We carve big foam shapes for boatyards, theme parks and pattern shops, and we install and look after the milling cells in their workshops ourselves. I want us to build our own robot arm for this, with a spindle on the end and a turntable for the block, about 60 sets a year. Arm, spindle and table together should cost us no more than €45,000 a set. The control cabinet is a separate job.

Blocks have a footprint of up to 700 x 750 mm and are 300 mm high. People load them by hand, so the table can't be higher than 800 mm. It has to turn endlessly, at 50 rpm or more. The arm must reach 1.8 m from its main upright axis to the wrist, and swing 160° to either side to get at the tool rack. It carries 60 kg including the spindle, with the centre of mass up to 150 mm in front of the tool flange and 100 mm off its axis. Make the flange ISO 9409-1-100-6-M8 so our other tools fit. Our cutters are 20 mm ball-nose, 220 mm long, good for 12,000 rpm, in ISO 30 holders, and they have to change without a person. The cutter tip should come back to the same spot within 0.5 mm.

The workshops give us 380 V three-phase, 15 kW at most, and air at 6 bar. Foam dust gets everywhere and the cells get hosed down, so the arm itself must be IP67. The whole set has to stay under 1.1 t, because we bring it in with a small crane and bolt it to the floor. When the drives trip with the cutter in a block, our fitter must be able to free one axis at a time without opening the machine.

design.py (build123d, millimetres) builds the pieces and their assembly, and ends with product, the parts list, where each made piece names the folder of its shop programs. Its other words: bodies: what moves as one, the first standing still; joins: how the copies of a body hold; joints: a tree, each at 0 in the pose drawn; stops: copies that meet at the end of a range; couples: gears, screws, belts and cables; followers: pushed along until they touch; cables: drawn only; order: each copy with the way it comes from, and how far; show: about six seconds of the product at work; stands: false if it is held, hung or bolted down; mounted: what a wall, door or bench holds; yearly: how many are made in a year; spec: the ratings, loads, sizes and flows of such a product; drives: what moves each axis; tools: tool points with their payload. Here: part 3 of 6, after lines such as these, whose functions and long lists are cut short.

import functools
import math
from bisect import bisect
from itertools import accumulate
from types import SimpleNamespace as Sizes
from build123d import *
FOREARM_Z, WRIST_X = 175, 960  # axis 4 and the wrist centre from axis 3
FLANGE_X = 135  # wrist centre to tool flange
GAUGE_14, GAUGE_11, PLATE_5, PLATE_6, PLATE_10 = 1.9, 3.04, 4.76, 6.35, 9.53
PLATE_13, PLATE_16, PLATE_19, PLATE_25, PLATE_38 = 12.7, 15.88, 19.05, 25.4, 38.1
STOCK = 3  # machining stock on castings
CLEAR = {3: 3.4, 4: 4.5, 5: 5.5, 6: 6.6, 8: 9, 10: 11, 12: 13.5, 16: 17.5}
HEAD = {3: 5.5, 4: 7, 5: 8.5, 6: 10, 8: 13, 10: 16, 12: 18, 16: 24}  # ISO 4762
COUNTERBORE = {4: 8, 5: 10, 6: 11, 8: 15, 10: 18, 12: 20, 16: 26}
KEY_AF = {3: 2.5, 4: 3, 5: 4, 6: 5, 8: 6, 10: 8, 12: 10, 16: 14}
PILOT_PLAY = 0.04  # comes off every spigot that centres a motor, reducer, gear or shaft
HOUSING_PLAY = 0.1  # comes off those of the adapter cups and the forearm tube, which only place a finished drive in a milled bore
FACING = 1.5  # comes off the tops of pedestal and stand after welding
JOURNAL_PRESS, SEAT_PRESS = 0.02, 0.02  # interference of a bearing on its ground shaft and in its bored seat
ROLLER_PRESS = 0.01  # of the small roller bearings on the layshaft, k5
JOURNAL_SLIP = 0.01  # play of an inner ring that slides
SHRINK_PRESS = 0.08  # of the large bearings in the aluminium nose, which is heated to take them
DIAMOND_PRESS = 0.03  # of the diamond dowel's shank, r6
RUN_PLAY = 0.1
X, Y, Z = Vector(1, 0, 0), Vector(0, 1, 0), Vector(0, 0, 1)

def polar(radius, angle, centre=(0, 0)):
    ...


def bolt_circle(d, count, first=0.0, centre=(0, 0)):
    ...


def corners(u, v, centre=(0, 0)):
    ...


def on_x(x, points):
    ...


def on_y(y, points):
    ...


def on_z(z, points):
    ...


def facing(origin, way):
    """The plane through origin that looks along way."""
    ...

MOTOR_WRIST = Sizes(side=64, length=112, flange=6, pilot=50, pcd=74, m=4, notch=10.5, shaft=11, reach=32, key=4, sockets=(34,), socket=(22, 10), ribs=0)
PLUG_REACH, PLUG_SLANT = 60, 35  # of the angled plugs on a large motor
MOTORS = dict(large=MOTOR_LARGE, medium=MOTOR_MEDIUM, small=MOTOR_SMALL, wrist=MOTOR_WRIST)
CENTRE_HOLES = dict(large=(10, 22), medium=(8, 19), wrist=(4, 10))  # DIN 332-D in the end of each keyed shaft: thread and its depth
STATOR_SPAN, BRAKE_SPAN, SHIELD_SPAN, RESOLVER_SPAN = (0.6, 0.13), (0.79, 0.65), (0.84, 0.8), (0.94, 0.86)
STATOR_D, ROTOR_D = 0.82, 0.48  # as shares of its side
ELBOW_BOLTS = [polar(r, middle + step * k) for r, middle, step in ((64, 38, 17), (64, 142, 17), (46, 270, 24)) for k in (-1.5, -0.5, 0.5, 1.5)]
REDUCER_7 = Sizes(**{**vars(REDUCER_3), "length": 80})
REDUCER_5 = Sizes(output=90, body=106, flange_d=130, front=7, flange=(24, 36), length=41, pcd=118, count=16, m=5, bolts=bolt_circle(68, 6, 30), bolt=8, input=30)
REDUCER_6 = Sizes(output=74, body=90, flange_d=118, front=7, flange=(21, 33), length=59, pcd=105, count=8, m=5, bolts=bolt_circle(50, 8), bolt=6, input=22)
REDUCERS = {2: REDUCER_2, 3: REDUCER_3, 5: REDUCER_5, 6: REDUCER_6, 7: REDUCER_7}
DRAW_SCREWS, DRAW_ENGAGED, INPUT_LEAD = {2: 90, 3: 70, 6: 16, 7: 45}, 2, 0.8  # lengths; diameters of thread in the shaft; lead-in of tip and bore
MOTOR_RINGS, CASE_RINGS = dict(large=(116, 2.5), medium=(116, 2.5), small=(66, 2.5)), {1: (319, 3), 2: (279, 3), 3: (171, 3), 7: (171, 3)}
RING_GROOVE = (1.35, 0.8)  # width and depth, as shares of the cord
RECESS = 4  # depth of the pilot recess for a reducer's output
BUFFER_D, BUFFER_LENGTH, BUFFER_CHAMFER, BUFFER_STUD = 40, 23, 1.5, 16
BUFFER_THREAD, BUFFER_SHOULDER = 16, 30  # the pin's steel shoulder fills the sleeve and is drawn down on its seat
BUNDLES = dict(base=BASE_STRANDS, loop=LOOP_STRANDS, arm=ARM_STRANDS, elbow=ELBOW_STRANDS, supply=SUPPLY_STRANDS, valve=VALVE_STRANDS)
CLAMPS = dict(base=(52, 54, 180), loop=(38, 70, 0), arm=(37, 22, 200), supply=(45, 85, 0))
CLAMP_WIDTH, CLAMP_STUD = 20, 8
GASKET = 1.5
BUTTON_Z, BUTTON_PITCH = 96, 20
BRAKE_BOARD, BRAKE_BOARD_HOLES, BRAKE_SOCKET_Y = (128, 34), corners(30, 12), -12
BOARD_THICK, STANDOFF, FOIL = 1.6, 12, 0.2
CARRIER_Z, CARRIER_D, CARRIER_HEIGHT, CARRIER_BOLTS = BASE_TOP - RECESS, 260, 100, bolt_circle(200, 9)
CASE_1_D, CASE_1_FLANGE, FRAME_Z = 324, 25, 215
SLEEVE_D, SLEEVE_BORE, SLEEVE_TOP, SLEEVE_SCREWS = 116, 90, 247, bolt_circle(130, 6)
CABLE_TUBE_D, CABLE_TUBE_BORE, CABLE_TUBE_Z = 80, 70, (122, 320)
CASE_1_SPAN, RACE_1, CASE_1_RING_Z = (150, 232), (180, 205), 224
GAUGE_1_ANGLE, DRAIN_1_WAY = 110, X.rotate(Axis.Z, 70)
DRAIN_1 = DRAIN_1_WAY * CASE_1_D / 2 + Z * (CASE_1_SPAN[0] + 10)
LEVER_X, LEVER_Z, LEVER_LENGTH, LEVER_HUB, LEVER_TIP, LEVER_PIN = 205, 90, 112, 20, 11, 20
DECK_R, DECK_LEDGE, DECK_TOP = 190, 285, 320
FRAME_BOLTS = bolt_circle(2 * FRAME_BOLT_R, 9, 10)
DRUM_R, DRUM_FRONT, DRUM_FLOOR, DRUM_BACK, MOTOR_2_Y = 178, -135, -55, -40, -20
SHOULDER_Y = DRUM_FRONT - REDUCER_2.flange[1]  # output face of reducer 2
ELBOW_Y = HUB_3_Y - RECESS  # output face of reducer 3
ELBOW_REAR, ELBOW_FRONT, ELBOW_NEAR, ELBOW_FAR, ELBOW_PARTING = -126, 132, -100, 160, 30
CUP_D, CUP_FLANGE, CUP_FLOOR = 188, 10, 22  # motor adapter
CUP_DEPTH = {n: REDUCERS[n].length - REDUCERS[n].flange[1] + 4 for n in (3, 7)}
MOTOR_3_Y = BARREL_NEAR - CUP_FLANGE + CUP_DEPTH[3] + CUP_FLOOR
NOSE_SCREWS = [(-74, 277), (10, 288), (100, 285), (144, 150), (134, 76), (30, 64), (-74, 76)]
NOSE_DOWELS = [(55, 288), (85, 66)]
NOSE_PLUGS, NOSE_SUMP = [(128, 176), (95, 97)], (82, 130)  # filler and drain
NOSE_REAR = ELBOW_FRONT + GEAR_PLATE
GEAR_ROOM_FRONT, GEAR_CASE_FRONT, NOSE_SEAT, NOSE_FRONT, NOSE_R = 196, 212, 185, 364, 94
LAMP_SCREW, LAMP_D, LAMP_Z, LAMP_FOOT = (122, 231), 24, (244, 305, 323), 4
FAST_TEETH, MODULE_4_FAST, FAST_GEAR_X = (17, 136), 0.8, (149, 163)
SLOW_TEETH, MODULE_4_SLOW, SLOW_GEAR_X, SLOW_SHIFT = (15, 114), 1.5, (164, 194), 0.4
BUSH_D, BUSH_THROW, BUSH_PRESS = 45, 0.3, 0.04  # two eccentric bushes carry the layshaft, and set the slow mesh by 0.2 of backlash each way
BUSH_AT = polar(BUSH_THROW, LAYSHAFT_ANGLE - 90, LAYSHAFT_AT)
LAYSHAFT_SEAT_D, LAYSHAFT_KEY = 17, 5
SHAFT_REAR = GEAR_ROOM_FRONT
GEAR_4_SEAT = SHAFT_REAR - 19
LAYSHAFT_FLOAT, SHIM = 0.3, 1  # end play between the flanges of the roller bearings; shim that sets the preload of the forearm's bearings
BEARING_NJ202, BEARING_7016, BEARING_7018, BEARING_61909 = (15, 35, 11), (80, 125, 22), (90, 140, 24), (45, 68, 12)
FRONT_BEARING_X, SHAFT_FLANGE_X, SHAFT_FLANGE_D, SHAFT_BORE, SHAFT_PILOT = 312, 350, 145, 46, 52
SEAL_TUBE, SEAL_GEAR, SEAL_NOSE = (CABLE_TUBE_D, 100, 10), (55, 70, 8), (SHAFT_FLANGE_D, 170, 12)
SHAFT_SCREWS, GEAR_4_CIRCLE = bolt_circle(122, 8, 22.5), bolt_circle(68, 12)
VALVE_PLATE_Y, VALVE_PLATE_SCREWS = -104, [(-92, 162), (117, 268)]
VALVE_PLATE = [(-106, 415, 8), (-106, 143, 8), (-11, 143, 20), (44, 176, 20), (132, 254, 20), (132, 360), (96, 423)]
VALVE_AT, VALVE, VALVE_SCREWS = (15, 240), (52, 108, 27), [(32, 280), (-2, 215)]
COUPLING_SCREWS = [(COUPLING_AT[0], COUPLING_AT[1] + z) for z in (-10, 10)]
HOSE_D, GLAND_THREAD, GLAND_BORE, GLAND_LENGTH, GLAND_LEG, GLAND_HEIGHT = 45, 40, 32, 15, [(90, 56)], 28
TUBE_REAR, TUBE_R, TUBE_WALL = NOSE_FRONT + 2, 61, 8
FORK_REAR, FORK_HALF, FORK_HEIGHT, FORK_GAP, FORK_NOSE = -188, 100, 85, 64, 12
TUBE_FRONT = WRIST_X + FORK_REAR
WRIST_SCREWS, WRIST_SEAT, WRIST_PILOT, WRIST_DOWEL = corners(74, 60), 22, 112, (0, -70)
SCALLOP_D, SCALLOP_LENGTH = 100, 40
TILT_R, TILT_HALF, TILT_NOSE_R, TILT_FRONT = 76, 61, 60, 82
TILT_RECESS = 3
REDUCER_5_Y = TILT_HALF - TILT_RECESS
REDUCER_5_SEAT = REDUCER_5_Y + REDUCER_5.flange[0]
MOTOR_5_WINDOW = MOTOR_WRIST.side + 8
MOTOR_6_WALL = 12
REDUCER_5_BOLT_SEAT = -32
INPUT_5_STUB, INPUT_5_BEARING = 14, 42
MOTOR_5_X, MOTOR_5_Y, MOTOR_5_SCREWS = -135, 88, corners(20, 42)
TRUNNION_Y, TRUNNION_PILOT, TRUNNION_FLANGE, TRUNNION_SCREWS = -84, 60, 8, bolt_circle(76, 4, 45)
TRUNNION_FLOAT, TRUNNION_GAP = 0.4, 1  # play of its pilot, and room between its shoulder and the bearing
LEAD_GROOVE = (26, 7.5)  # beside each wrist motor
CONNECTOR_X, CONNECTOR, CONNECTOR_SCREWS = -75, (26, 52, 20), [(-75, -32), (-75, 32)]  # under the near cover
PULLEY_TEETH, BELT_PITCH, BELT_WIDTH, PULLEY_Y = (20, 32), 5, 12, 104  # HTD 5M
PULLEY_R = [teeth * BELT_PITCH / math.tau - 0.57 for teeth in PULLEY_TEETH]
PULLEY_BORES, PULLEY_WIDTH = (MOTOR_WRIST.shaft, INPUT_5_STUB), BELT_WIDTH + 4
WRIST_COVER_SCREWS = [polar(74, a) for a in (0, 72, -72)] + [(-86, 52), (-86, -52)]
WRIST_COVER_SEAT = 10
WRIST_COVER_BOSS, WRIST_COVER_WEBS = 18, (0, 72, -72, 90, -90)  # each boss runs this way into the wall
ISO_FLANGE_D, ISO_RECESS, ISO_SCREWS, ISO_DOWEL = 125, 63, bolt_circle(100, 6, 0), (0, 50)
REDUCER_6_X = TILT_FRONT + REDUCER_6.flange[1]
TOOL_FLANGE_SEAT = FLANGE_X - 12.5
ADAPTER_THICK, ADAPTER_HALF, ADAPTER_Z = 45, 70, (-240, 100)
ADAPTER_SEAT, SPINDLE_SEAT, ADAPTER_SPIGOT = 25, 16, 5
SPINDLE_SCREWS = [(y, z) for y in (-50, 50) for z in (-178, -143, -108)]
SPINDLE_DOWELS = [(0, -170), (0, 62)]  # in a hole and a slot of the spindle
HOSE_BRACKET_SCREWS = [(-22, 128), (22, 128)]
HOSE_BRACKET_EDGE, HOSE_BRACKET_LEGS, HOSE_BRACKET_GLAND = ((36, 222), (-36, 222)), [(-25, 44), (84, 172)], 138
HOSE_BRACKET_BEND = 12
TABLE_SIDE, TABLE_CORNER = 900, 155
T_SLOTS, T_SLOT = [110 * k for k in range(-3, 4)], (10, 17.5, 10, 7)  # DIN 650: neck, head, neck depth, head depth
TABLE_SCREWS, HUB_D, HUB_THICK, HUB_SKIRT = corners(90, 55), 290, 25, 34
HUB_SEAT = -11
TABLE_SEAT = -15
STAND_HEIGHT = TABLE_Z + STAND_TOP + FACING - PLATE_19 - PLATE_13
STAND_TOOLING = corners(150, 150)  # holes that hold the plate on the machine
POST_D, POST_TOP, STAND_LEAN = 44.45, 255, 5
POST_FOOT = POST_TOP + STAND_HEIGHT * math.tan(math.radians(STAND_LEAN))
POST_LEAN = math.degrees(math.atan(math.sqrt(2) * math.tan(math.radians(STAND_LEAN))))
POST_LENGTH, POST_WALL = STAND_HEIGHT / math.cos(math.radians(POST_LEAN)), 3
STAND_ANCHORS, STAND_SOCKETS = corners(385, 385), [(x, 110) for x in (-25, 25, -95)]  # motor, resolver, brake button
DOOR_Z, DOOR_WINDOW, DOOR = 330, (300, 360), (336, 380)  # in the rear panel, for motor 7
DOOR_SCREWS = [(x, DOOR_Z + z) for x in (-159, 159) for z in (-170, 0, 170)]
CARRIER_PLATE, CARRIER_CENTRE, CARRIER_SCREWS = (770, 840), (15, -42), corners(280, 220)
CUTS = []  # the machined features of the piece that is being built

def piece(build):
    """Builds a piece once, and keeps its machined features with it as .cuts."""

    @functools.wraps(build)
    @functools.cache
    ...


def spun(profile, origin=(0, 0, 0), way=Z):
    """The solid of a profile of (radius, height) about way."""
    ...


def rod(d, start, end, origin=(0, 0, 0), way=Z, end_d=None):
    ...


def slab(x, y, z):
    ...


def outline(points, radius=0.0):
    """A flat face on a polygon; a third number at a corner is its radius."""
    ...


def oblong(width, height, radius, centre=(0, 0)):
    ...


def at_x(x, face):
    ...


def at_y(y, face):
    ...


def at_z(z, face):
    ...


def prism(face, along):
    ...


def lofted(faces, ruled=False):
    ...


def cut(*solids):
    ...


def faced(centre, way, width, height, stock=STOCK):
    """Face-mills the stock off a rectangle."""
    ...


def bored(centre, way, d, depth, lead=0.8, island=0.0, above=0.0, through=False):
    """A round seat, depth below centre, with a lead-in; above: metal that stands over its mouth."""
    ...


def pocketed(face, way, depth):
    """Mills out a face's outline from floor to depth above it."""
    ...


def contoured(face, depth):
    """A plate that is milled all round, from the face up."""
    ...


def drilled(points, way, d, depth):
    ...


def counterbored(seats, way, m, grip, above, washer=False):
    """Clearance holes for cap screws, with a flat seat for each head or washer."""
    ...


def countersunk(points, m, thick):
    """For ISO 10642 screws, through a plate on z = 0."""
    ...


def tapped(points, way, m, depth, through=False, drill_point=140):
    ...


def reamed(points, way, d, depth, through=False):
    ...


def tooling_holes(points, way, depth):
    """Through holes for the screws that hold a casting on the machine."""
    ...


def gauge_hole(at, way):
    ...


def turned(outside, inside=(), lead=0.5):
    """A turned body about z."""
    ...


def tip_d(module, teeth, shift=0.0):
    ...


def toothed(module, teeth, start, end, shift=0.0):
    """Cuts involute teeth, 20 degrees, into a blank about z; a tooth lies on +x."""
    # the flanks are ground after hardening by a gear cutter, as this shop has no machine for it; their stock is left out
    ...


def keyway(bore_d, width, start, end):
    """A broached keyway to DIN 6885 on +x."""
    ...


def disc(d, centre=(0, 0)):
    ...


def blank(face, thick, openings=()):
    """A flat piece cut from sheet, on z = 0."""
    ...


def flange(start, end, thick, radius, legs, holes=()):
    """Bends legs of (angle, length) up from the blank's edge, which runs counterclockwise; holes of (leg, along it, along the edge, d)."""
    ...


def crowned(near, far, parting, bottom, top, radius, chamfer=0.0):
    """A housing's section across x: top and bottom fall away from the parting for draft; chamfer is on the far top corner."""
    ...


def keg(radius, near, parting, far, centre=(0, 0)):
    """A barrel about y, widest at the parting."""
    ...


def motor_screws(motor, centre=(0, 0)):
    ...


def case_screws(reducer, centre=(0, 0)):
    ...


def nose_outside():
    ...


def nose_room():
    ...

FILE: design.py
@piece
def make_nose():
    seal_seat = NOSE_FRONT - SEAL_NOSE[2]
    bearing_front = FRONT_BEARING_X + BEARING_7018[2]
    with BuildPart() as nose:
        add(nose_outside())
        cut(nose_room())
        # rear: joint face, rear bearing, layshaft bearing
        faced((NOSE_REAR, 0, 176), -X, 340, 280)
        bored((GEAR_ROOM_FRONT, 0, FOREARM_Z), -X, BEARING_7016[1] - SHRINK_PRESS, BEARING_7016[2])
        bored((GEAR_ROOM_FRONT - STOCK, *BUSH_AT), -X, BUSH_D + 6, STOCK, lead=0)
        bored((GEAR_ROOM_FRONT, *BUSH_AT), -X, BUSH_D, BEARING_NJ202[2], lead=0.5)
        bored((GEAR_ROOM_FRONT + BEARING_NJ202[2], *BUSH_AT), -X, BEARING_NJ202[1] - 6, 1, lead=0)
        reamed(on_x(NOSE_REAR, NOSE_DOWELS), -X, 8, 13)
        # front: seal, front bearing, screws
        faced((NOSE_FRONT, 0, FOREARM_Z), X, 2 * NOSE_R + 6, 2 * NOSE_R + 6)
        bored((NOSE_FRONT, 0, FOREARM_Z), X, SEAL_NOSE[1], SEAL_NOSE[2])
        bored((seal_seat, 0, FOREARM_Z), X, SEAL_NOSE[1] - 8, seal_seat - bearing_front)
        bored((bearing_front, 0, FOREARM_Z), X, BEARING_7018[1] - SHRINK_PRESS, BEARING_7018[2])
        counterbored(on_x(NOSE_SEAT, NOSE_SCREWS), X, 8, NOSE_SEAT - NOSE_REAR, 45, washer=True)
        gauge_hole((NOSE_FRONT - 40, 0, FOREARM_Z + NOSE_R), Z)
        tapped(on_x(GEAR_CASE_FRONT, NOSE_PLUGS), X, 10, GEAR_CASE_FRONT - GEAR_ROOM_FRONT + 2, through=True)
        tapped(on_x(GEAR_CASE_FRONT, [LAMP_SCREW]), X, 5, 10)
    return nose.part


@piece
def make_eccentric_bush():
    """Turned by a pin spanner while its seat is warm, until the slow gears run with GEAR_PLAY."""
    _, bore, width = BEARING_NJ202
    with BuildPart() as bush:
        turned([(BUSH_D + BUSH_PRESS, 0, width)], [(bore - 3, 0, width)], lead=0.4)
        bored((BUSH_THROW, 0, width), Z, bore - SEAT_PRESS, width, lead=0.5, through=True)
        drilled(on_z(width, bolt_circle((BUSH_D + bore) / 2, 2, 90)), Z, 2.5, width)
    return bush.part


@piece
def make_layshaft():
    """With the slow pinion cut on it; z is the elbow's x."""
    journal, width = BEARING_NJ202[0] + ROLLER_PRESS, BEARING_NJ202[2]
    teeth = (FAST_GEAR_X[1], SLOW_GEAR_X[1] + 0.5)
    with BuildPart() as shaft:
        turned([(journal, NOSE_REAR - width, NOSE_REAR), (LAYSHAFT_SEAT_D + 0.03, NOSE_REAR, teeth[0]), (tip_d(MODULE_4_SLOW, SLOW_TEETH[0], SLOW_SHIFT), *teeth),
                (19, teeth[1], GEAR_ROOM_FRONT), (journal, GEAR_ROOM_FRONT, GEAR_ROOM_FRONT + width)], lead=0.3)
        pocketed(at_x(LAYSHAFT_SEAT_D / 2 - 3, oblong(LAYSHAFT_KEY, 12, 2.45, (0, sum(FAST_GEAR_X) / 2 - 0.5))), X, 3.1)
        toothed(MODULE_4_SLOW, SLOW_TEETH[0], *teeth, SLOW_SHIFT)
    return shaft.part


@piece
def make_fast_gear():
    with BuildPart() as gear:
        turned([(tip_d(MODULE_4_FAST, FAST_TEETH[1]), *FAST_GEAR_X)], [(LAYSHAFT_SEAT_D, *FAST_GEAR_X)], lead=0.3)
        keyway(LAYSHAFT_SEAT_D, LAYSHAFT_KEY, *FAST_GEAR_X)
        drilled(on_z(FAST_GEAR_X[1], bolt_circle(64, 6, 30)), Z, 20, FAST_GEAR_X[1] - FAST_GEAR_X[0])
        toothed(MODULE_4_FAST, FAST_TEETH[1], *FAST_GEAR_X)
    return gear.part


@piece
def make_forearm_gear():
    """Screwed to the shaft's end, where it preloads the bearings through a shim; its long hub runs in the rear seal."""
    hub_end, pilot_end = ELBOW_FRONT + 4, SHAFT_REAR + 5
    with BuildPart() as gear:
        turned([(SEAL_GEAR[0], hub_end, SLOW_GEAR_X[0]), (tip_d(MODULE_4_SLOW, SLOW_TEETH[1], -SLOW_SHIFT), *SLOW_GEAR_X), (92, SLOW_GEAR_X[1], SHAFT_REAR - SHIM),
                (BEARING_7016[0] - 0.2, SHAFT_REAR - SHIM, SHAFT_REAR), (SHAFT_PILOT - PILOT_PLAY, SHAFT_REAR, pilot_end)],
               [(SHAFT_BORE - 4, hub_end, pilot_end)], lead=0.4)
        counterbored(on_z(GEAR_4_SEAT, GEAR_4_CIRCLE), -Z, 6, SHAFT_REAR - GEAR_4_SEAT, GEAR_4_SEAT - SLOW_GEAR_X[0])
        toothed(MODULE_4_SLOW, SLOW_TEETH[1], *SLOW_GEAR_X, -SLOW_SHIFT)
    return gear.part


@piece
def make_forearm_shaft():
    front_end = FRONT_BEARING_X + BEARING_7018[2]
    nose = TUBE_REAR + RECESS
    with BuildPart() as shaft:
        turned([(BEARING_7016[0] - JOURNAL_SLIP, SHAFT_REAR, FRONT_BEARING_X - 4), (BEARING_7018[0] + JOURNAL_PRESS, FRONT_BEARING_X - 4, front_end), (102, front_end, SHAFT_FLANGE_X), (SHAFT_FLANGE_D - PILOT_PLAY, SHAFT_FLANGE_X, nose)],
               [(SHAFT_PILOT, SHAFT_REAR, SHAFT_REAR + 6), (SHAFT_BORE, SHAFT_REAR + 6, nose)], lead=0.8)
        tapped(on_z(SHAFT_REAR, GEAR_4_CIRCLE), -Z, 6, 13)
        drilled(on_z(nose, SHAFT_SCREWS), Z, CLEAR[8], nose - SHAFT_FLANGE_X)
    return shaft.part


@piece
def make_valve_plate():
    """x and y are the elbow's x and z."""
    lights = [disc(12, p) for p in ((-72, 400), (-92, 398), (84, 348), (108, 340), (-92, 372))]
    hose_edge = math.dist(*VALVE_PLATE[-2:])
    with BuildPart() as plate:
        blank(outline(VALVE_PLATE), GAUGE_11, [*lights, *(disc(CLEAR[8], p) for p in VALVE_PLATE_SCREWS)])
        flange((VALVE_PLATE[0][0], 400), (VALVE_PLATE[0][0], 155), GAUGE_11, 4, [(90, 22)])
        flange(*VALVE_PLATE[-2:], GAUGE_11, 4, GLAND_LEG, [(0, GLAND_HEIGHT, hose_edge / 2, GLAND_THREAD + 0.4)])
        tapped(on_z(GAUGE_11, VALVE_SCREWS + COUPLING_SCREWS), Z, 3, GAUGE_11, through=True)
    return plate.part


# ================================================================ forearm tube and wrist
def wrist_section(half, radius):
    return crowned(-half, half, 0, -FORK_HEIGHT, FORK_HEIGHT, radius)


def about_x(profile):
    with BuildPart() as body:
        with BuildSketch():
            add(outline(profile))
        revolve(axis=Axis.X)
    return body.part.solid()


@functools.cache
def tube_outside():
    rear, front = TUBE_REAR - STOCK, TUBE_FRONT + RECESS + STOCK
    with BuildPart() as casting:
        add(about_x([(rear, 0), (rear, NOSE_R - 1), (382, NOSE_R - 2, 14), (408, TUBE_R + 2, 50), (560, TUBE_R - 0.5), (706, TUBE_R, 50), (756, 126), (front, 126), (front, 0)]))
        cut(slab((690, front + 1), (-140, 140), (-140, 140)).cut(prism(at_x(680, wrist_section(FORK_HALF, 32)), X * 120)))
    return casting.part


@functools.cache
def tube_room():
    inner = TUBE_R - TUBE_WALL
    return about_x([(TUBE_REAR - 10, 0), (TUBE_REAR - 10, 40), (398, 40, 20), (425, inner, 30), (735, inner, 30), (755, 48, 20), (TUBE_FRONT + 15, 48), (TUBE_FRONT + 15, 0)])


@piece
def make_forearm_tube():
    with BuildPart() as tube:
        add(tube_outside())
        cut(tube_room())
        faced((TUBE_REAR, 0, 0), -X, 196, 196)
        bored((TUBE_REAR, 0, 0), -X, SHAFT_FLANGE_D, RECESS)
        tapped(on_x(TUBE_REAR + RECESS, SHAFT_SCREWS), -X, 8, 17)
        faced((TUBE_FRONT + RECESS, 0, 0), X, 210, 180)
        bored((TUBE_FRONT + RECESS, 0, 0), X, 260, RECESS, lead=0, island=WRIST_PILOT - HOUSING_PLAY)
        drilled(on_x(TUBE_FRONT, WRIST_SCREWS), X, CLEAR[10], WRIST_SEAT)
        # a scallop at each corner seats a screw
        centres = on_x(TUBE_FRONT - WRIST_SEAT, [polar(SCALLOP_D / 2 - 11, math.degrees(math.atan2(z, y)), (y, z)) for y, z in WRIST_SCREWS])
        CUTS.append(Sizes(kind="scallops", points=centres, way=X, d=SCALLOP_D, depth=SCALLOP_LENGTH))
        cut(*(rod(SCALLOP_D, -SCALLOP_LENGTH, 0, p, X) for p in centres))
        reamed(on_x(TUBE_FRONT, [WRIST_DOWEL]), X, 8, 11)
        gauge_hole((TUBE_REAR + 9, 0, NOSE_R - 2), Z)
    return tube.part


@functools.cache
def fork_outside():
    half = FORK_HALF + STOCK
    with BuildPart() as casting:
        add(lofted([at_x(x, wrist_section(half, r)) for x, r in ((FORK_REAR - STOCK, 34), (-10, 9), (110, 9))], ruled=True))
        cut(slab((FORK_NOSE + 14, 120), (-120, 120), (-100, 100)).cut(keg(FORK_HEIGHT - 0.9, -half - 1, 0, half + 1, (FORK_NOSE, 0))))
    return casting.part


def fork_gap():
    """Room for the tilt housing through 120 degrees each way."""
    line = lambda t, side: (-0.5 * t - 65 * math.cos(math.radians(30)), side * (t * math.cos(math.radians(30)) - 65 / 2))
    side = outline([(125, -110), (125, 110), line(165, 1), (*line(52, 1), 20), (*line(52, -1), 20), line(165, -1)])
    return prism(at_y(-FORK_GAP, side), Y * 2 * FORK_GAP)


@functools.cache
def fork_room():
    with BuildPart() as room:
        add(prism(at_y(-FORK_HALF - 10, oblong(MOTOR_5_WINDOW, MOTOR_5_WINDOW, 8, (MOTOR_5_X, 0))), Y * (2 * FORK_HALF + 20)))
        add(prism(at_y(-50, oblong(4 * LEAD_GROOVE[1], LEAD_GROOVE[0], 3, (MOTOR_5_X + MOTOR_5_WINDOW / 2 - LEAD_GROOVE[1], 0))), Y * (FORK_HALF + 60)))
        add(rod(WRIST_PILOT - 14, FORK_REAR - 10, MOTOR_5_X - 10, way=X))
        add([rod(REDUCER_5.body - 2 * STOCK, FORK_GAP - 5, FORK_HALF + 10, way=Y), rod(TRUNNION_PILOT - 2 * STOCK, -FORK_HALF - 10, -FORK_GAP + 5, way=Y)])
        add(fork_gap())
    return room.part


def motor_5_plate_outline(grow=0.0):
    return oblong(MOTOR_5_WINDOW + 2 * grow, 98 + 2 * grow, 7 + grow)


@piece
def make_wrist_fork():
    with BuildPart() as fork:
        add(fork_outside())
        cut(fork_room())
        # rear: tube
        faced((FORK_REAR, 0, 0), -X, 216, 180)
        bored((FORK_REAR, 0, 0), -X, WRIST_PILOT, RECESS + 1)
        tapped(on_x(FORK_REAR, WRIST_SCREWS), -X, 10, 24)
        reamed(on_x(FORK_REAR, [WRIST_DOWEL]), -X, 8, 11)
        for side in (-1, 1):
            faced((-45, side * FORK_HALF, 0), Y * side, 300, 180)
            tapped(on_y(side * FORK_HALF, WRIST_COVER_SCREWS), Y * side, 5, 11)
        # far cheek: reducer 5 and its motor
        bored((0, FORK_HALF, 0), Y, REDUCER_5.flange_d + 2, FORK_HALF - REDUCER_5_SEAT, lead=0.5)
        bored((0, REDUCER_5_SEAT, 0), Y, REDUCER_5.body, REDUCER_5_SEAT - FORK_GAP + 1, lead=0.5, through=True)
        tapped(on_y(REDUCER_5_SEAT, case_screws(REDUCER_5)), Y, 5, 10)
        pocketed(at_y(MOTOR_5_Y, Pos(MOTOR_5_X, 0) * motor_5_plate_outline(2)), Y, FORK_HALF - MOTOR_5_Y)
        tapped(on_y(MOTOR_5_Y, [(MOTOR_5_X + x, z) for x, z in MOTOR_5_SCREWS]), Y, 5, 12)
        # near cheek: trunnion
        bored((0, -FORK_HALF, 0), -Y, 96, FORK_HALF + TRUNNION_Y, lead=0.5)
        bored((0, TRUNNION_Y, 0), -Y, TRUNNION_PILOT, -TRUNNION_Y - FORK_GAP + 1, lead=0.5, through=True)
        tapped(on_y(TRUNNION_Y, TRUNNION_SCREWS), -Y, 6, 14)
        tapped(on_y(-FORK_HALF, CONNECTOR_SCREWS), -Y, 4, 10)
        gauge_hole((0, TRUNNION_Y, FORK_HEIGHT - 2), Z)
    return fork.part


def wrist_cover_outline(inset):
    rear, rear_half, r = FORK_REAR + 7 + inset, 56 - inset, FORK_HEIGHT - 4 - inset
    high, low, tip = polar(r, 97, (FORK_NOSE, 0)), polar(r, -97, (FORK_NOSE, 0)), (FORK_NOSE + r, 0)
    face = Face(Wire([Edge.make_three_point_arc(low, tip, high), *Wire.make_polygon([high, (rear, rear_half), (rear, -rear_half), low], close=False).edges()]))
    return face.fillet_2d(max(20 - inset / 2, 8), face.vertices().group_by(Axis.X)[0])


@functools.cache
def wrist_cover_outside():
    """z from its rim."""
    with BuildPart() as casting:
        add(lofted([at_z(z, wrist_cover_outline(inset)) for z, inset in ((-STOCK, 0), (10, 1), (21, 5), (28, 14), (30, 24))]))
        # round crown over the axis, and a rib along the belt
        add(spun([(0, 25), (54, 25), (47, 35), (0, 36)], (FORK_NOSE, 0, 0)))
        add(lofted([at_z(26, oblong(130, 34, 14, (-90, 0))), at_z(34, oblong(116, 20, 9, (-90, 0)))]))
    return casting.part


@functools.cache
def wrist_cover_room():
    with BuildPart() as room:
        add(lofted([at_z(z, wrist_cover_outline(inset)) for z, inset in ((-STOCK - 1, 6), (9, 7), (18, 11), (23, 18), (24.5, 26))]))
        add(rod(96, 20, 29.5, (FORK_NOSE, 0, 0), end_d=84))
        boss = lofted([at_z(z, oblong(d + 20, d, d / 2 - 0.5, (10, 0))) for z, d in ((-STOCK - 2, WRIST_COVER_BOSS), (30, WRIST_COVER_BOSS + 3))])
        cut(*(Pos(*p) * Rot(0, 0, a) * boss for p, a in zip(WRIST_COVER_SCREWS, WRIST_COVER_WEBS)))
    return room.part


@piece
def make_wrist_cover():
    with BuildPart() as cover:
        add(wrist_cover_outside())
        cut(wrist_cover_room())
        faced((-45, 0, 0), -Z, 290, 176)
        counterbored(on_z(WRIST_COVER_SEAT, WRIST_COVER_SCREWS), Z, 5, WRIST_COVER_SEAT, 20)
    return cover.part


@piece
def make_wrist_gasket():
    lands = [disc(WRIST_COVER_BOSS, p) for p in WRIST_COVER_SCREWS]
    with BuildPart() as gasket:
        blank(wrist_cover_outline(0.3), GASKET, [wrist_cover_outline(6.5).cut(*lands), *(disc(CLEAR[5], p) for p in WRIST_COVER_SCREWS)])
    return gasket.part


@piece
def make_motor_5_plate():
    """A spring balance, hooked in its eye, draws the motor back along the slots to tension the belt."""
    with BuildPart() as plate:
        blank(motor_5_plate_outline(), PLATE_6, [disc(MOTOR_WRIST.pilot + 0.4), disc(4, (5.5 - MOTOR_5_WINDOW / 2, 0)), *(oblong(CLEAR[5] + 3, CLEAR[5], 2.7, p) for p in MOTOR_5_SCREWS)])
        tapped(on_z(PLATE_6, motor_screws(MOTOR_WRIST)), Z, 4, PLATE_6, through=True)
    return plate.part


@functools.cache
def tilt_outside():
    with BuildPart() as casting:
        add(keg(TILT_R, -TILT_HALF - STOCK, 0, TILT_HALF + STOCK))
        add(rod(2 * TILT_NOSE_R, 0, TILT_FRONT + STOCK, way=X))
    return casting.part


@functools.cache
def tilt_room():
    with BuildPart() as room:
        add(prism(at_x(-61, oblong(MOTOR_5_WINDOW, MOTOR_5_WINDOW, 12)), X * 120))
        add(prism(at_x(0, oblong(4 * LEAD_GROOVE[1], LEAD_GROOVE[0], 3, (LEAD_GROOVE[1] - MOTOR_5_WINDOW / 2, 0))), X * (TILT_FRONT + 10)))
        add(rod(REDUCER_6.body - 2 * STOCK, REDUCER_6_X - REDUCER_6.length - 1, TILT_FRONT + 15, way=X))
        add(rod(BEARING_61909[1] - 12, -TILT_HALF - 10, -20, way=Y))
    return room.part


@piece
def make_tilt_housing():
    with BuildPart() as housing:
        add(tilt_outside())
        cut(tilt_room())
        faced((TILT_FRONT, 0, 0), X, 126, 126)
        bored((TILT_FRONT, 0, 0), X, REDUCER_6.body, TILT_FRONT - REDUCER_6_X + REDUCER_6.length + 2, lead=0.5)
        tapped(on_x(TILT_FRONT, case_screws(REDUCER_6)), X, 5, 11)
        for side in (-1, 1):
            faced((0, side * TILT_HALF, 0), Y * side, 160, 160)
        bored((0, TILT_HALF, 0), Y, REDUCER_5.output, TILT_RECESS, lead=0.5)
        tapped(on_y(REDUCER_5_Y, REDUCER_5.bolts), Y, 8, 15)
        bored((0, -TILT_HALF, 0), -Y, BEARING_61909[1] - SEAT_PRESS, BEARING_61909[2], lead=0.5)
        gauge_hole((0, 6 - TILT_HALF, TILT_R), Z)
        gauge_hole((TILT_FRONT - 12, 0, TILT_NOSE_R), Z)
    return housing.part


@piece
def make_trunnion():
    """Slides in the tilt housing's near bearing, which centres it before it is tightened, and passes the leads of motor 6; z runs inward from its flange."""
    shoulder, tip = -TRUNNION_Y - TILT_HALF - TRUNNION_GAP, -TRUNNION_Y - TILT_HALF + BEARING_61909[2]
    with BuildPart() as trunnion:
        turned([(92, -TRUNNION_FLANGE, 0), (TRUNNION_PILOT - TRUNNION_FLOAT, 0, shoulder - 3), (51, shoulder - 3, shoulder), (BEARING_61909[0] - JOURNAL_SLIP, shoulder, tip)], [(34, -TRUNNION_FLANGE, tip)])
        drilled(on_z(0, TRUNNION_SCREWS), Z, CLEAR[6], TRUNNION_FLANGE)
    return trunnion.part


@piece
def make_tool_flange():
    """ISO 9409-1-100-6-M8; z from the wrist centre."""
    back = REDUCER_6_X - TILT_RECESS
    with BuildPart() as flange_:
        turned([(ISO_FLANGE_D, back, FLANGE_X)], [(REDUCER_6.output, back, REDUCER_6_X), (24, REDUCER_6_X, FLANGE_X - 6), (ISO_RECESS, FLANGE_X - 6, FLANGE_X)])
        counterbored(on_z(TOOL_FLANGE_SEAT, REDUCER_6.bolts), Z, 6, TOOL_FLANGE_SEAT - REDUCER_6_X, FLANGE_X - 6 - TOOL_FLANGE_SEAT)
        tapped(on_z(FLANGE_X, ISO_SCREWS), Z, 8, 16)
        reamed(on_z(FLANGE_X, [ISO_DOWEL]), Z, 8, 11)
        gauge_hole((0, ISO_FLANGE_D / 2, back + 6), Y)
    return flange_.part


# ================================================================ spindle mount
@piece
def make_spindle_adapter():
    """z from the tool flange; x and y are the flange's y and z."""
    low, high = ADAPTER_Z
    with BuildPart() as adapter:
        contoured(at_z(-ADAPTER_SPIGOT, oblong(2 * ADAPTER_HALF, high - low, 10, (0, (high + low) / 2))), ADAPTER_THICK + ADAPTER_SPIGOT)
        # the back is milled down round the spigot, and steps away below the flange
        pocketed(at_z(0, oblong(2 * ADAPTER_HALF + 36, high - low + 36, 9, (0, (high + low) / 2)).cut(disc(ISO_RECESS - PILOT_PLAY)).faces()[0]), -Z, ADAPTER_SPIGOT)
        pocketed(at_z(24, oblong(2 * ADAPTER_HALF + 36, 70, 9, (0, low + 15))), -Z, 24)
        reamed(on_z(0, [ISO_DOWEL]), -Z, 8, 11)
        counterbored(on_z(ADAPTER_SEAT, ISO_SCREWS), Z, 8, ADAPTER_SEAT, ADAPTER_THICK - ADAPTER_SEAT, washer=True)
        reamed(on_z(ADAPTER_THICK, SPINDLE_DOWELS), Z, 8, 11)
        counterbored(on_z(SPINDLE_SEAT, SPINDLE_SCREWS), -Z, 8, ADAPTER_THICK - SPINDLE_SEAT, SPINDLE_SEAT, washer=True)
    return adapter.part


@piece
def make_hose_bracket():
    """Screwed to the back of the fan hood; x and y are the flange's y and z."""
    (right, top), (left, _) = HOSE_BRACKET_EDGE
    with BuildPart() as bracket:
        blank(outline([(left, 112, 4), (right, 112, 4), (right, top), (left, top)]), PLATE_6, [disc(CLEAR[6], p) for p in HOSE_BRACKET_SCREWS])
        flange(*HOSE_BRACKET_EDGE, PLATE_6, HOSE_BRACKET_BEND, HOSE_BRACKET_LEGS, [(1, HOSE_BRACKET_GLAND, right, GLAND_THREAD + 0.4)])
    return bracket.part


# ================================================================ turntable
@piece
def make_stand_foot():
    waist, side = POST_FOOT + 25, []
    for k in range(4):
        turn = lambda x, y: polar(math.hypot(x, y), math.degrees(math.atan2(y, x)) + 90 * k)
        side += [(*turn(waist, 235), 60), (*turn(435, 335), 35), (*turn(435, 435), 35), (*turn(335, 435), 35), (*turn(235, waist), 60)]
    with BuildPart() as foot:
        blank(outline(side), PLATE_13, [oblong(500, 500, 60), *(disc(20, p) for p in STAND_ANCHORS)])
    return foot.part


@piece
def make_stand_post():
    """Tube 1 3/4 inch, with both ends sawn parallel."""
    with BuildPart() as post:
        add(rod(POST_D, -10, POST_LENGTH + 10))
        cut(rod(POST_D - 2 * POST_WALL, -10, POST_LENGTH + 10))
        split(bisect_by=Plane.XY.rotated((0, POST_LEAN, 0)), keep=Keep.TOP)
        split(bisect_by=Plane((0, 0, POST_LENGTH)).rotated((0, POST_LEAN, 0)), keep=Keep.BOTTOM)
    return post.part


def stand_panel(openings, screws=()):
    """Lies in the plane of two posts' axes."""
    slant = STAND_HEIGHT / math.cos(math.radians(STAND_LEAN))
    clear = POST_D / 2 + 0.12
    foot, top = POST_FOOT - clear, POST_TOP - clear
    with BuildPart() as panel:
        blank(outline([(-foot, 0.25), (foot, 0.25), (top, slant - 0.25), (-top, slant - 0.25)]), PLATE_5, openings)
        if screws:
            tapped(on_z(PLATE_5, screws), Z, 4, PLATE_5, through=True)
    return panel.part


@piece
def make_stand_panel():
    return stand_panel([])


@piece
def make_stand_rear_panel():
    return stand_panel([oblong(*DOOR_WINDOW, 20, (0, DOOR_Z)), *(disc(20.2, p) for p in STAND_SOCKETS)], DOOR_SCREWS)


@piece
def make_stand_door():
    with BuildPart() as door:
        blank(oblong(*DOOR, 8, (0, DOOR_Z)), GAUGE_11, [disc(CLEAR[4], p) for p in DOOR_SCREWS])
    return door.part


@piece
def make_stand_top():
    """Its seat is faced and its pilot bored after welding."""
    with BuildPart() as top:
        blank(oblong(2 * POST_TOP + 50, 2 * POST_TOP + 50, 25), PLATE_19, [disc(CUP_D - 2 * STOCK)])
        tooling_holes(on_z(PLATE_19, STAND_TOOLING), Z, PLATE_19)
        bored((0, 0, PLATE_19), Z, REDUCER_7.flange_d + 4, FACING, lead=0)
        bored((0, 0, PLATE_19 - FACING), Z, CUP_D, PLATE_19 - FACING, through=True)
        tapped(on_z(PLATE_19 - FACING, case_screws(REDUCER_7)), Z, 8, PLATE_19 - FACING, through=True)
    return top.part


@piece
def make_table_hub():
    """z from the table's underside; its skirt is the labyrinth that keeps dust off the reducer."""
    face, skirt = -HUB_THICK, -HUB_THICK - HUB_SKIRT
    with BuildPart() as hub:
        turned([(HUB_D - 36, skirt, face), (HUB_D, face, 0), (60 - PILOT_PLAY, 0, 4)], [(REDUCER_7.flange_d + 3, skirt, face), (REDUCER_7.output, face, face + RECESS), (30, face + RECESS, 4)], lead=0.8)
        counterbored(on_z(HUB_SEAT, ELBOW_BOLTS), Z, 10, HUB_SEAT - face - RECESS, -HUB_SEAT)
        tapped(on_z(0, TABLE_SCREWS), Z, 12, HUB_THICK, through=True)
    return hub.part


@piece
def make_table_plate():
    half, short = TABLE_SIDE / 2, TABLE_SIDE / 2 - TABLE_CORNER
    neck, head, neck_depth, head_depth = T_SLOT
    with BuildPart() as plate:
        contoured(at_z(-PLATE_38, outline([(half, -short), (half, short), (short, half), (-short, half), (-half, short), (-half, -short), (-short, -half), (short, -half)])), PLATE_38)
        CUTS.append(Sizes(kind="slots", points=on_x(0, [(y, 0) for y in T_SLOTS]), way=Z, section=T_SLOT, length=TABLE_SIDE))
        cut(*(slab((-half, half), (y - neck / 2, y + neck / 2), (-neck_depth, 0)) for y in T_SLOTS))
        cut(*(slab((-half, half), (y - head / 2, y + head / 2), (-neck_depth - head_depth, -neck_depth)) for y in T_SLOTS))
        counterbored(on_z(TABLE_SEAT, TABLE_SCREWS), Z, 12, PLATE_38 + TABLE_SEAT, -TABLE_SEAT)
        bored((0, 0, -PLATE_38), -Z, 60, 5)
    return plate.part


@piece
def make_carrier_plate():
    """The block is taped to it; countersunk screws hold it to nuts in the T-slots."""
    with BuildPart() as plate:
        blank(oblong(*CARRIER_PLATE, 5, CARRIER_CENTRE), PLATE_6)
        countersunk(CARRIER_SCREWS, 8, PLATE_6)
    return plate.part


# ================================================================ bought parts
def hexagon(across_flats):
    return outline(bolt_circle(across_flats / math.cos(math.radians(30)), 6))


def tube_of(bore, d, start, end):
    return spun([(bore / 2, start), (d / 2, start), (d / 2, end), (bore / 2, end)])


@piece
def make_screw(size):
    """ISO 4762 cap, ISO 10642 countersunk or ISO 4026 set screw."""
    norm, thread = size.split()
    m, length = map(int, thread[1:].split("x"))
    r, head, tip = m / 2, HEAD[m] / 2, min(0.12 * m, 0.6)
    top = {"ISO4762": [(r, 0), (head, 0), (head, 0.9 * m), (0.88 * head, m), (0, m)],
           "ISO10642": [(r, -0.62 * m), (1.12 * m, 0), (0, 0)],
           "ISO4026": [(r, 0), (0, 0)]}[norm]
    across = KEY_AF[m] * {"ISO4762": 1, "ISO10642": 0.83, "ISO4026": 0.6}[norm]
    with BuildPart() as screw:
        add(spun([(0, -length), (r - tip, -length), (r, tip - length), *top]))
        cut(prism(at_z(top[-1][1], hexagon(across)), -Z * 0.45 * m))
    return screw.part


@piece
def make_dowel(d, length):
    with BuildPart() as dowel:
        add(spun([(0, 0), (0.4 * d, 0), (d / 2, 0.1 * d), (d / 2, length - 0.1 * d), (0.4 * d, length), (0, length)]))
    return dowel.part


@piece
def make_diamond_dowel(d, length):
    """Its lower half is a press fit, and its upper half bears on two lands only, at +x and -x."""
    with BuildPart() as dowel:
        add([make_dowel(d, length), rod(d + DIAMOND_PRESS, 0.1 * d, length / 2)])
        cut(prism(at_z(length / 2, disc(2 * d).cut(outline([(0.52 * d, -1.5), (0.52 * d, 1.5), (0, 0.4 * d), (-0.52 * d, 1.5), (-0.52 * d, -1.5), (0, -0.4 * d)])).faces()[0]), Z * length))
    return dowel.part


@piece
def make_shoulder_screw():
    """ISO 7379; z = 0 is its shoulder."""
    with BuildPart() as screw:
        add([rod(16, -22, 0), rod(LEVER_PIN - 0.05, 0, LEVER_PIN), rod(30, LEVER_PIN, LEVER_PIN + 14)])
        cut(prism(at_z(LEVER_PIN + 14, hexagon(10)), -Z * 8))
    return screw.part


@piece
def make_stop_buffer():
    """A steel pin in a polyurethane sleeve, which is struck on its side."""
    with BuildPart() as buffer:
        add([rod(BUFFER_THREAD, -BUFFER_STUD, 0), rod(BUFFER_D, 0, BUFFER_LENGTH)])
        chamfer(buffer.faces().sort_by(Axis.Z)[-1].edges(), BUFFER_CHAMFER)
        cut(prism(at_z(BUFFER_LENGTH, hexagon(KEY_AF[BUFFER_THREAD])), -Z * 8))
    return buffer.part


@piece
def make_ring(bore, d, width):
    """A spacer, stand-off, washer or shim."""
    with BuildPart() as ring:
        add(tube_of(bore, d, 0, width))
    return ring.part


def grommet_profile(bore, hole, length, squeeze=1.0):
    """Split rubber, larger all round than its hole by squeeze; its flange lies above z = 0."""
    r = hole / 2
    return [(bore / 2, 2.5), (r + 4, 2.5), (r + 4, 0), (r + squeeze, 0), (r + squeeze, 2 * squeeze - length), (r - 0.5, -length), (bore / 2, -length)]


@piece
def make_grommet(bore, hole, length):
    with BuildPart() as grommet:
        add(spun(grommet_profile(bore, hole, length)))
    return grommet.part

def strand_holes(bundle, start, end):
    return [rod(d, start, end, (*at, 0)) for d, at in BUNDLES[bundle].values()]


@piece
def make_sealing_insert(bundle, hole, length, squeeze):
    """A grommet with a hole for each strand, which closes on it as the insert is pressed home."""
    with BuildPart() as insert:
        add(spun(grommet_profile(0, hole, length, squeeze)))
        cut(*strand_holes(bundle, -length, 3))
    return insert.part


def clamp_eye(bundle):
    """Where the bundle lies in its clamp, with z along it."""
    _, reach, turn = CLAMPS[bundle]
    return facing((0, 0, reach), X).location * Rot(0, 0, turn)


@piece
def make_stud_clamp(bundle):
    """A band on a hexagon stud; it draws a split rubber insert tight round each strand."""
    d, reach, _ = CLAMPS[bundle]
    with BuildPart() as clamp:
        add([rod(8, -CLAMP_STUD, 0), prism(hexagon(13), Z * (reach - d / 2 + 2)), rod(d, -CLAMP_WIDTH / 2, CLAMP_WIDTH / 2, (0, 0, reach), X)])
        cut(*(clamp_eye(bundle) * hole for hole in strand_holes(bundle, -CLAMP_WIDTH, CLAMP_WIDTH)))
    return clamp.part


@piece
def make_lamp():
    """On the far side of the gear case; lit while the motors are on."""
    (y, z), x = LAMP_SCREW, GEAR_CASE_FRONT
    with BuildPart() as lamp:
        add([slab((x, x + LAMP_FOOT), (y - 10, y + 10), (z - 9, LAMP_Z[0] + 8)), rod(LAMP_D, *LAMP_Z[:2], (x + LAMP_D / 2 + 1, y, 0))])
        cut(rod(CLEAR[5], 0, LAMP_FOOT, (x, y, z), X))
    return lamp.part


@piece
def make_lamp_lens():
    _, low, top = LAMP_Z
    with BuildPart() as lens:
        add(rod(LAMP_D - 2, low, top, (GEAR_CASE_FRONT + LAMP_D / 2 + 1, LAMP_SCREW[0], 0)))
        fillet(lens.edges().group_by(Axis.Z)[-1], 7)
    return lens.part


@piece
def make_button_foil():
    with BuildPart() as foil:
        add(prism(oblong(*BRAKE_BOARD, 3, (0, BUTTON_Z)), -Z * FOIL))
    return foil.part


@piece
def make_bearing_ring(sizes, inner):
    bore, d, width = sizes
    race, edge = bore / 2 + 0.16 * (d - bore), 0.3 if bore < 20 else 0.6
    seat, corner, back = (bore / 2, bore / 2 + edge, race) if inner else (d / 2, d / 2 - edge, race + RUN_PLAY / 2)
    side = 0.3 * width - (0 if inner else RUN_PLAY / 2)
    balls = [(back, width - side), (back + 2, width - side), (back + 2, side), (back, side)]
    with BuildPart() as ring:
        add(spun([(back, 0), (corner, 0), (seat, edge), (seat, width - edge), (corner, width), (back, width), *balls]))
    return ring.part


@piece
def make_roller_ring(inner):
    """NJ 202: the inner ring has one flange, at z = 0, and slides out of the outer ring and its rollers."""
    (bore, d, width), race, rim, edge = BEARING_NJ202, 19.3 / 2, 21.8 / 2, 0.3
    seat, corner, gap = (bore / 2, bore / 2 + edge, 0) if inner else (d / 2, d / 2 - edge, RUN_PLAY / 2)
    lip = 2 + (0 if inner else LAYSHAFT_FLOAT / 2)
    with BuildPart() as ring:
        add(spun([(rim + gap, 0), (corner, 0), (seat, edge), (seat, width - edge), (corner, width), (race + gap, width), (race + gap, lip), (rim + gap, lip)]))
    return ring.part


@piece
def make_o_ring(sizes):
    bore, cord = sizes
    with BuildPart() as ring:
        Torus((bore + cord) / 2, cord / 2)
    return ring.part


def body_groove(sizes, z):
    bore, cord = sizes
    return tube_of(bore, bore + 4 * cord, z - RING_GROOVE[0] * cord / 2, z + RING_GROOVE[0] * cord / 2)


@piece
def make_cable_tie(*strands):
    """Drawn tight into the jackets of cables that run along z."""

    def girth(grow):
        around = [max((polar(d / 2 + grow, a, at) for d, at in strands), key=lambda p: Vector(p).dot(Vector(polar(1, a)))) for a in range(0, 360, 20)]
        return outline(around)

    with BuildPart() as tie:
        add(prism(at_z(-2.4, girth(0.6).cut(girth(-1.2)).faces()[0]), Z * 4.8))
    return tie.part


@piece
def make_lip_seal(sizes):
    bore, d, width = sizes
    r, out = bore / 2, d / 2
    with BuildPart() as seal:
        add(spun([(out + 0.1, 0), (out + 0.1, width), (r + 1.5, width), (r - 0.3, 0.3 * width), (r + 1.5, 0.1 * width), (r + 3, width - 2), (out - 2, width - 2), (out - 2, 0)]))
    return seal.part


def motor_span(motor, span):
    return -span[0] * motor.length, -span[1] * motor.length


def motor_plugs(size):
    """Where the power and the resolver cable leave a motor, and which way."""
    motor = MOTORS[size]
    d, height = motor.socket
    if size == "wrist":
        return [(Vector(x, (motor.side + height) / 2, -motor.sockets[0]), -Z) for x in (5, -5)]
    if size == "medium":
        return [(Vector(x, motor.side / 2 + height - d / 2, 25 - motor.sockets[0]), Z) for x in (18, -18)]
    way, reach = (-X.rotate(Axis.Y, PLUG_SLANT), PLUG_REACH) if size == "large" else (Y, 0)
    return [(Vector(0, motor.side / 2 + height, -z) + way * reach, way) for z in motor.sockets]


@piece
def make_motor_housing(size):
    motor = MOTORS[size]
    side, half, length = motor.side, motor.side / 2, motor.length
    with BuildPart() as housing:
        with BuildSketch():
            RectangleRounded(side, side, 0.07 * side)
        extrude(amount=-length)
        chamfer(housing.faces().sort_by(Axis.Z)[0].edges(), 0.035 * side)
        # a channel down each corner for the screws
        cut(*(prism(at_z(-motor.flange, oblong(2 * motor.notch, 2 * motor.notch, 0.4 * motor.notch, p)), -Z * length) for p in corners(half, half)))
        add(rod(motor.pilot - PILOT_PLAY, 0, 4))
        cut(*(rod(CLEAR[motor.m], -motor.flange, 0, (*p, 0)) for p in motor_screws(motor)))
        if size in MOTOR_RINGS:
            bore, cord = MOTOR_RINGS[size]
            cut(tube_of(bore + cord - RING_GROOVE[0] * cord, bore + cord + RING_GROOVE[0] * cord, -RING_GROOVE[1] * cord, 0))
        if motor.ribs:
            grooves = [slab((u - 1.2, u + 1.2), (half - 2, half + 1), (-motor.ribs, -motor.flange - 6)) for u in (-44, -37, -30, -23, 23, 30, 37, 44)]
            cut(*(g.rotate(Axis.Z, a) for g in grooves for a in (90, 180, 270)))
            # joints of the rear shield and of the lid, and the lid's sunk face with its screws
            for z in (motor.ribs + 4, length - 42):
                cut(slab((-side, side), (-side, side), (-z - 1, -z)).cut(slab((1 - half, half - 1), (1 - half, half - 1), (-length, 0))))
            cut(slab((motor.notch - half - 1, half - motor.notch + 1), (-half - 1, 2 - half), (-length - 1, 36 - length)))
            add([rod(11, half - 3, half + 1, (u, 0, 24 - length), -Y) for u in (-36, 36)])
            cut(*(prism(facing((u, -half - 1, 24 - length), Y) * hexagon(5), Y * 3) for u in (-36, 36)))
        d, height = motor.socket
        if size == "wrist":
            add(slab((-d / 2, d / 2), (half - 1, half + height), (-motor.sockets[0], 20 - motor.sockets[0])))
        elif size == "medium":
            for plug, _ in motor_plugs(size):
                add([rod(d, -34, 0, plug), slab((plug.X - 8, plug.X + 8), (half - 1, plug.Y), (plug.Z - 32, plug.Z - 14))])
        else:
            add([rod(d + 2 * (size == "large"), half - 2, half + height + (d / 2 + 1) * (size == "large"), (0, 0, -z), Y) for z in motor.sockets])
            if size == "large":
                add([rod(d, -PLUG_REACH, 0, plug, way) for plug, way in motor_plugs(size)])
        bore, shaft, shield = STATOR_D * side / 2, (motor.shaft + RUN_PLAY) / 2, motor_span(motor, SHIELD_SPAN)
        cut(spun([(0, 5), (shaft, 5), (shaft, -motor.flange), (bore, -motor.flange), (bore, shield[1]), (shaft, shield[1]), (shaft, shield[0]), (0.6 * bore, shield[0]), (0.6 * bore, -0.96 * length), (0, -0.96 * length)]))
    return housing.part


@piece
def make_motor_stator(size):
    motor = MOTORS[size]
    (rear, front), out, bore, head = motor_span(motor, STATOR_SPAN), STATOR_D * motor.side / 2, ROTOR_D * motor.side / 2 + 0.6, 0.035 * motor.length
    with BuildPart() as stator:
        add(spun([(bore, rear), (bore + 2, rear - head), (out - 3, rear - head), (out - 3, rear), (out, rear), (out, front), (out - 3, front), (out - 3, front + head), (bore + 2, front + head), (bore, front)]))
    return stator.part


@piece
def make_motor_rotor(size):
    motor = MOTORS[size]
    r, (rear, front), end = motor.shaft / 2, motor_span(motor, STATOR_SPAN), -0.95 * motor.length
    collars = motor_span(motor, SHIELD_SPAN)[1] + RUN_PLAY / 2, -motor.flange - RUN_PLAY / 2
    with BuildPart() as rotor:
        tip = motor.reach if motor.key else FAST_GEAR_X[0] - ELBOW_FRONT - 1
        if not motor.key:
            add(rod(tip_d(MODULE_4_FAST, FAST_TEETH[0]), tip, motor.reach))
            toothed(MODULE_4_FAST, FAST_TEETH[0], tip, motor.reach)
        add(spun([(0, end), (r, end), (r, collars[0]), (r + 3, collars[0]), (r + 3, rear), (ROTOR_D * motor.side / 2, rear), (ROTOR_D * motor.side / 2, front), (r + 3, front), (r + 3, collars[1]),
                  (r, collars[1]), (r, tip - 0.3), (r - 0.3, tip), (0, tip)]))
        if motor.key:
            add(slab((0, r + 0.37 * motor.key), (0.02 - motor.key / 2, motor.key / 2 - 0.02), (0.45 * motor.reach, motor.reach - 2)))
            m, depth = CENTRE_HOLES[size]
            cut(rod(m, tip - depth, tip))
    return rotor.part


@piece
def make_motor_brake(size):
    motor = MOTORS[size]
    with BuildPart() as brake:
        add(tube_of(motor.shaft + 7, STATOR_D * motor.side, *motor_span(motor, BRAKE_SPAN)))
    return brake.part


@piece
def make_motor_resolver(size):
    motor = MOTORS[size]
    with BuildPart() as resolver:
        add(tube_of(motor.shaft + 1, 0.6 * STATOR_D * motor.side, *motor_span(motor, RESOLVER_SPAN)))
    return resolver.part


def keyed_bore(motor, start, end, d=None):
    d = d or motor.shaft
    return rod(d, start, end).fuse(slab((0, d / 2 + 0.42 * motor.key), (-motor.key / 2, motor.key / 2), (start, end)))


def race(reducer):
    """Depths of the main bearing between a reducer's case and its output."""
    return -reducer.flange[1], -reducer.flange[0]


def case_ring_z(reducer):
    return -reducer.flange[1] - 14


@piece
def make_reducer_case(axis):
    reducer = REDUCERS[axis]
    inner, body, (back, front) = (reducer.output + RUN_PLAY) / 2, (reducer.body - PILOT_PLAY) / 2, race(reducer)
    wall = -reducer.length + MOTOR_6_WALL
    rear = [(MOTOR_WRIST.pilot / 2, -reducer.length), (MOTOR_WRIST.pilot / 2, wall), (inner, wall)] if axis == 6 else [(inner, -reducer.length)]
    with BuildPart() as case:
        add(spun([*rear, (inner, back), (inner - 3, back), (inner - 3, front), (inner, front), (inner, -reducer.front), (body - 1, -reducer.front), (body, -reducer.front - 1), (body, front),
                  (reducer.flange_d / 2, front), (reducer.flange_d / 2, back), (body, back), (body, 1 - reducer.length), (body - 1, -reducer.length)]))
        cut(*(rod(CLEAR[reducer.m], back, front, (*p, 0)) for p in case_screws(reducer)))
        if axis == 6:
            cut(*(rod(MOTOR_WRIST.m, -reducer.length, wall - 2, (*p, 0)) for p in motor_screws(MOTOR_WRIST)))
        if axis in CASE_RINGS:
            cut(body_groove(CASE_RINGS[axis], case_ring_z(reducer)))
    return case.part


def input_span(axis):
    """From the back of a reducer's input to its tip, and the face of the motor."""
    face = {2: SHOULDER_Y - MOTOR_2_Y, 3: ELBOW_Y - MOTOR_3_Y, 5: -REDUCER_5.length - 6, 6: -REDUCER_6.length, 7: -REDUCER_7.flange[1] - CUP_DEPTH[7] - CUP_FLOOR}[axis]
    return face + 6, -0.24 * REDUCERS[axis].length, face


def draw_screw(axis):
    """The thread of the screw in a reducer's input gear, the end of the motor's shaft, and the seat of the screw's head."""
    size = MOTOR_SIZE[axis]
    m, shaft_end = CENTRE_HOLES[size][0], input_span(axis)[2] + MOTORS[size].reach
    return m, shaft_end, shaft_end + DRAW_SCREWS[axis] - DRAW_ENGAGED * m


@piece
def make_reducer_output(axis):
    reducer = REDUCERS[axis]
    r, (back, front), gap = (reducer.output - PILOT_PLAY) / 2, race(reducer), RUN_PLAY / 2
    end, tip = -reducer.length + (MOTOR_6_WALL + 1) * (axis == 6), input_span(axis)[1] + gap
    with BuildPart() as output:
        add(spun([(0, 0), (r - 0.8, 0), (r, -0.8), (r, front + gap), (r - 3, front + gap), (r - 3, back - gap), (r, back - gap), (r, end), ((reducer.input + RUN_PLAY) / 2, end), ((reducer.input + RUN_PLAY) / 2, tip), (0, tip)]))
        if axis == 5:
            cut(*(rod(CLEAR[8], REDUCER_5_BOLT_SEAT, 0, (*p, 0)).fuse(rod(14, end, REDUCER_5_BOLT_SEAT, (*p, 0))) for p in reducer.bolts))
            cut(rod(INPUT_5_BEARING + RUN_PLAY, back - gap, front + gap))
        else:
            cut(*(rod(reducer.bolt, -2 * reducer.bolt, 0, (*p, 0)) for p in reducer.bolts))
    return output.part


@piece
def make_reducer_input(axis):
    reducer, (back, tip, _) = REDUCERS[axis], input_span(axis)
    with BuildPart() as shaft:
        add(rod(reducer.input, back, tip))
        if axis == 5:
            end = REDUCER_5_Y - PULLEY_Y - BELT_WIDTH - 4
            add([rod(INPUT_5_BEARING, *race(reducer)), rod(20, REDUCER_5_Y - PULLEY_Y, back), rod(INPUT_5_STUB, end, back), slab((0, INPUT_5_STUB / 2 + 1.5), (-1.98, 1.98), (end + 2, end + 14))])
        else:
            motor, (m, shaft_end, head_seat) = MOTORS[MOTOR_SIZE[axis]], draw_screw(axis)
            chamfer(shaft.faces().sort_by(Axis.Z)[-1].edges(), INPUT_LEAD)
            cut(keyed_bore(motor, back, shaft_end))
            cut(rod(motor.shaft + 2 * INPUT_LEAD, back, back + INPUT_LEAD, end_d=motor.shaft))
            cut(rod(CLEAR[m], shaft_end, head_seat), rod(COUNTERBORE[m], head_seat, tip))
    return shaft.part


@piece
def make_reducer_1_carrier():
    r, bore, gap, top = (CARRIER_D - PILOT_PLAY) / 2, (SLEEVE_D + RUN_PLAY) / 2, RUN_PLAY / 2, CARRIER_Z + CARRIER_HEIGHT
    low, high = RACE_1[0] - gap, RACE_1[1] + gap
    with BuildPart() as carrier:
        add(spun([(CABLE_TUBE_D / 2 + 1, CARRIER_Z), (r - 1, CARRIER_Z), (r, CARRIER_Z + 1), (r, low), (r - 5, low), (r - 5, high), (r, high), (r, top), (bore, top), (bore, high), (bore + 4, high), (bore + 4, low),
                  (bore, low), (bore, CARRIER_Z + 12), (CABLE_TUBE_D / 2 + 1, CARRIER_Z + 12)]))
        cut(*(rod(16, CARRIER_Z, CARRIER_Z + 32, (*p, 0)) for p in CARRIER_BOLTS))
    return carrier.part


@piece
def make_reducer_1_case():
    inner, r, (low, high), under = (CARRIER_D + RUN_PLAY) / 2, (CASE_1_D - PILOT_PLAY) / 2, CASE_1_SPAN, FRAME_Z - CASE_1_FLANGE
    with BuildPart() as case:
        add(spun([(inner, low), (r, low), (r, under), (DECK_R - 2, under), (DECK_R - 2, FRAME_Z), (r, FRAME_Z), (r, high - 1), (r - 1, high), (inner, high), (inner, RACE_1[1]), (inner - 5, RACE_1[1]), (inner - 5, RACE_1[0]), (inner, RACE_1[0])]))
        cut(*(rod(CLEAR[12], under, FRAME_Z, (*p, 0)) for p in FRAME_BOLTS), body_groove(CASE_RINGS[1], CASE_1_RING_Z), rod(12, -(CASE_1_D - CARRIER_D) / 2 - 1, 1, DRAIN_1, DRAIN_1_WAY))
    return case.part


@piece
def make_reducer_1_input():
    r, collar = SLEEVE_D / 2, SLEEVE_TOP - 10
    pilot = (SLEEVE_BORE + 16 - PILOT_PLAY) / 2
    with BuildPart() as sleeve:
        add(spun([(SLEEVE_BORE / 2, CASE_1_SPAN[0]), (r, CASE_1_SPAN[0]), (r, RACE_1[0]), (r + 4, RACE_1[0]), (r + 4, RACE_1[1]), (r, RACE_1[1]), (r, collar), (74, collar), (74, SLEEVE_TOP), (pilot, SLEEVE_TOP),
                  (pilot, SLEEVE_TOP + 10), (SLEEVE_BORE / 2, SLEEVE_TOP + 10)]))
        cut(*(rod(8, collar, SLEEVE_TOP, (*p, 0)) for p in SLEEVE_SCREWS))
    return sleeve.part


@piece
def make_pulley(k):
    """Only the small one has flanges, so the belt slides on to the large one from its side."""
    r, width, rim = PULLEY_R[k], PULLEY_WIDTH, 1.5
    with BuildPart() as pulley:
        add(rod(2 * r, 0, width))
        cut(*(rod(3, 0, width, (*p, 0)) for p in bolt_circle(2 * r - 1, PULLEY_TEETH[k])))
        if k == 0:
            add([rod(2 * r + 6, 0, rim), rod(2 * r + 6, width - rim, width)])
        cut(keyed_bore(MOTOR_WRIST, 0, width, PULLEY_BORES[k]), rod(4, 0, r + 1, (0, 0, width / 2), -X))
    return pulley.part
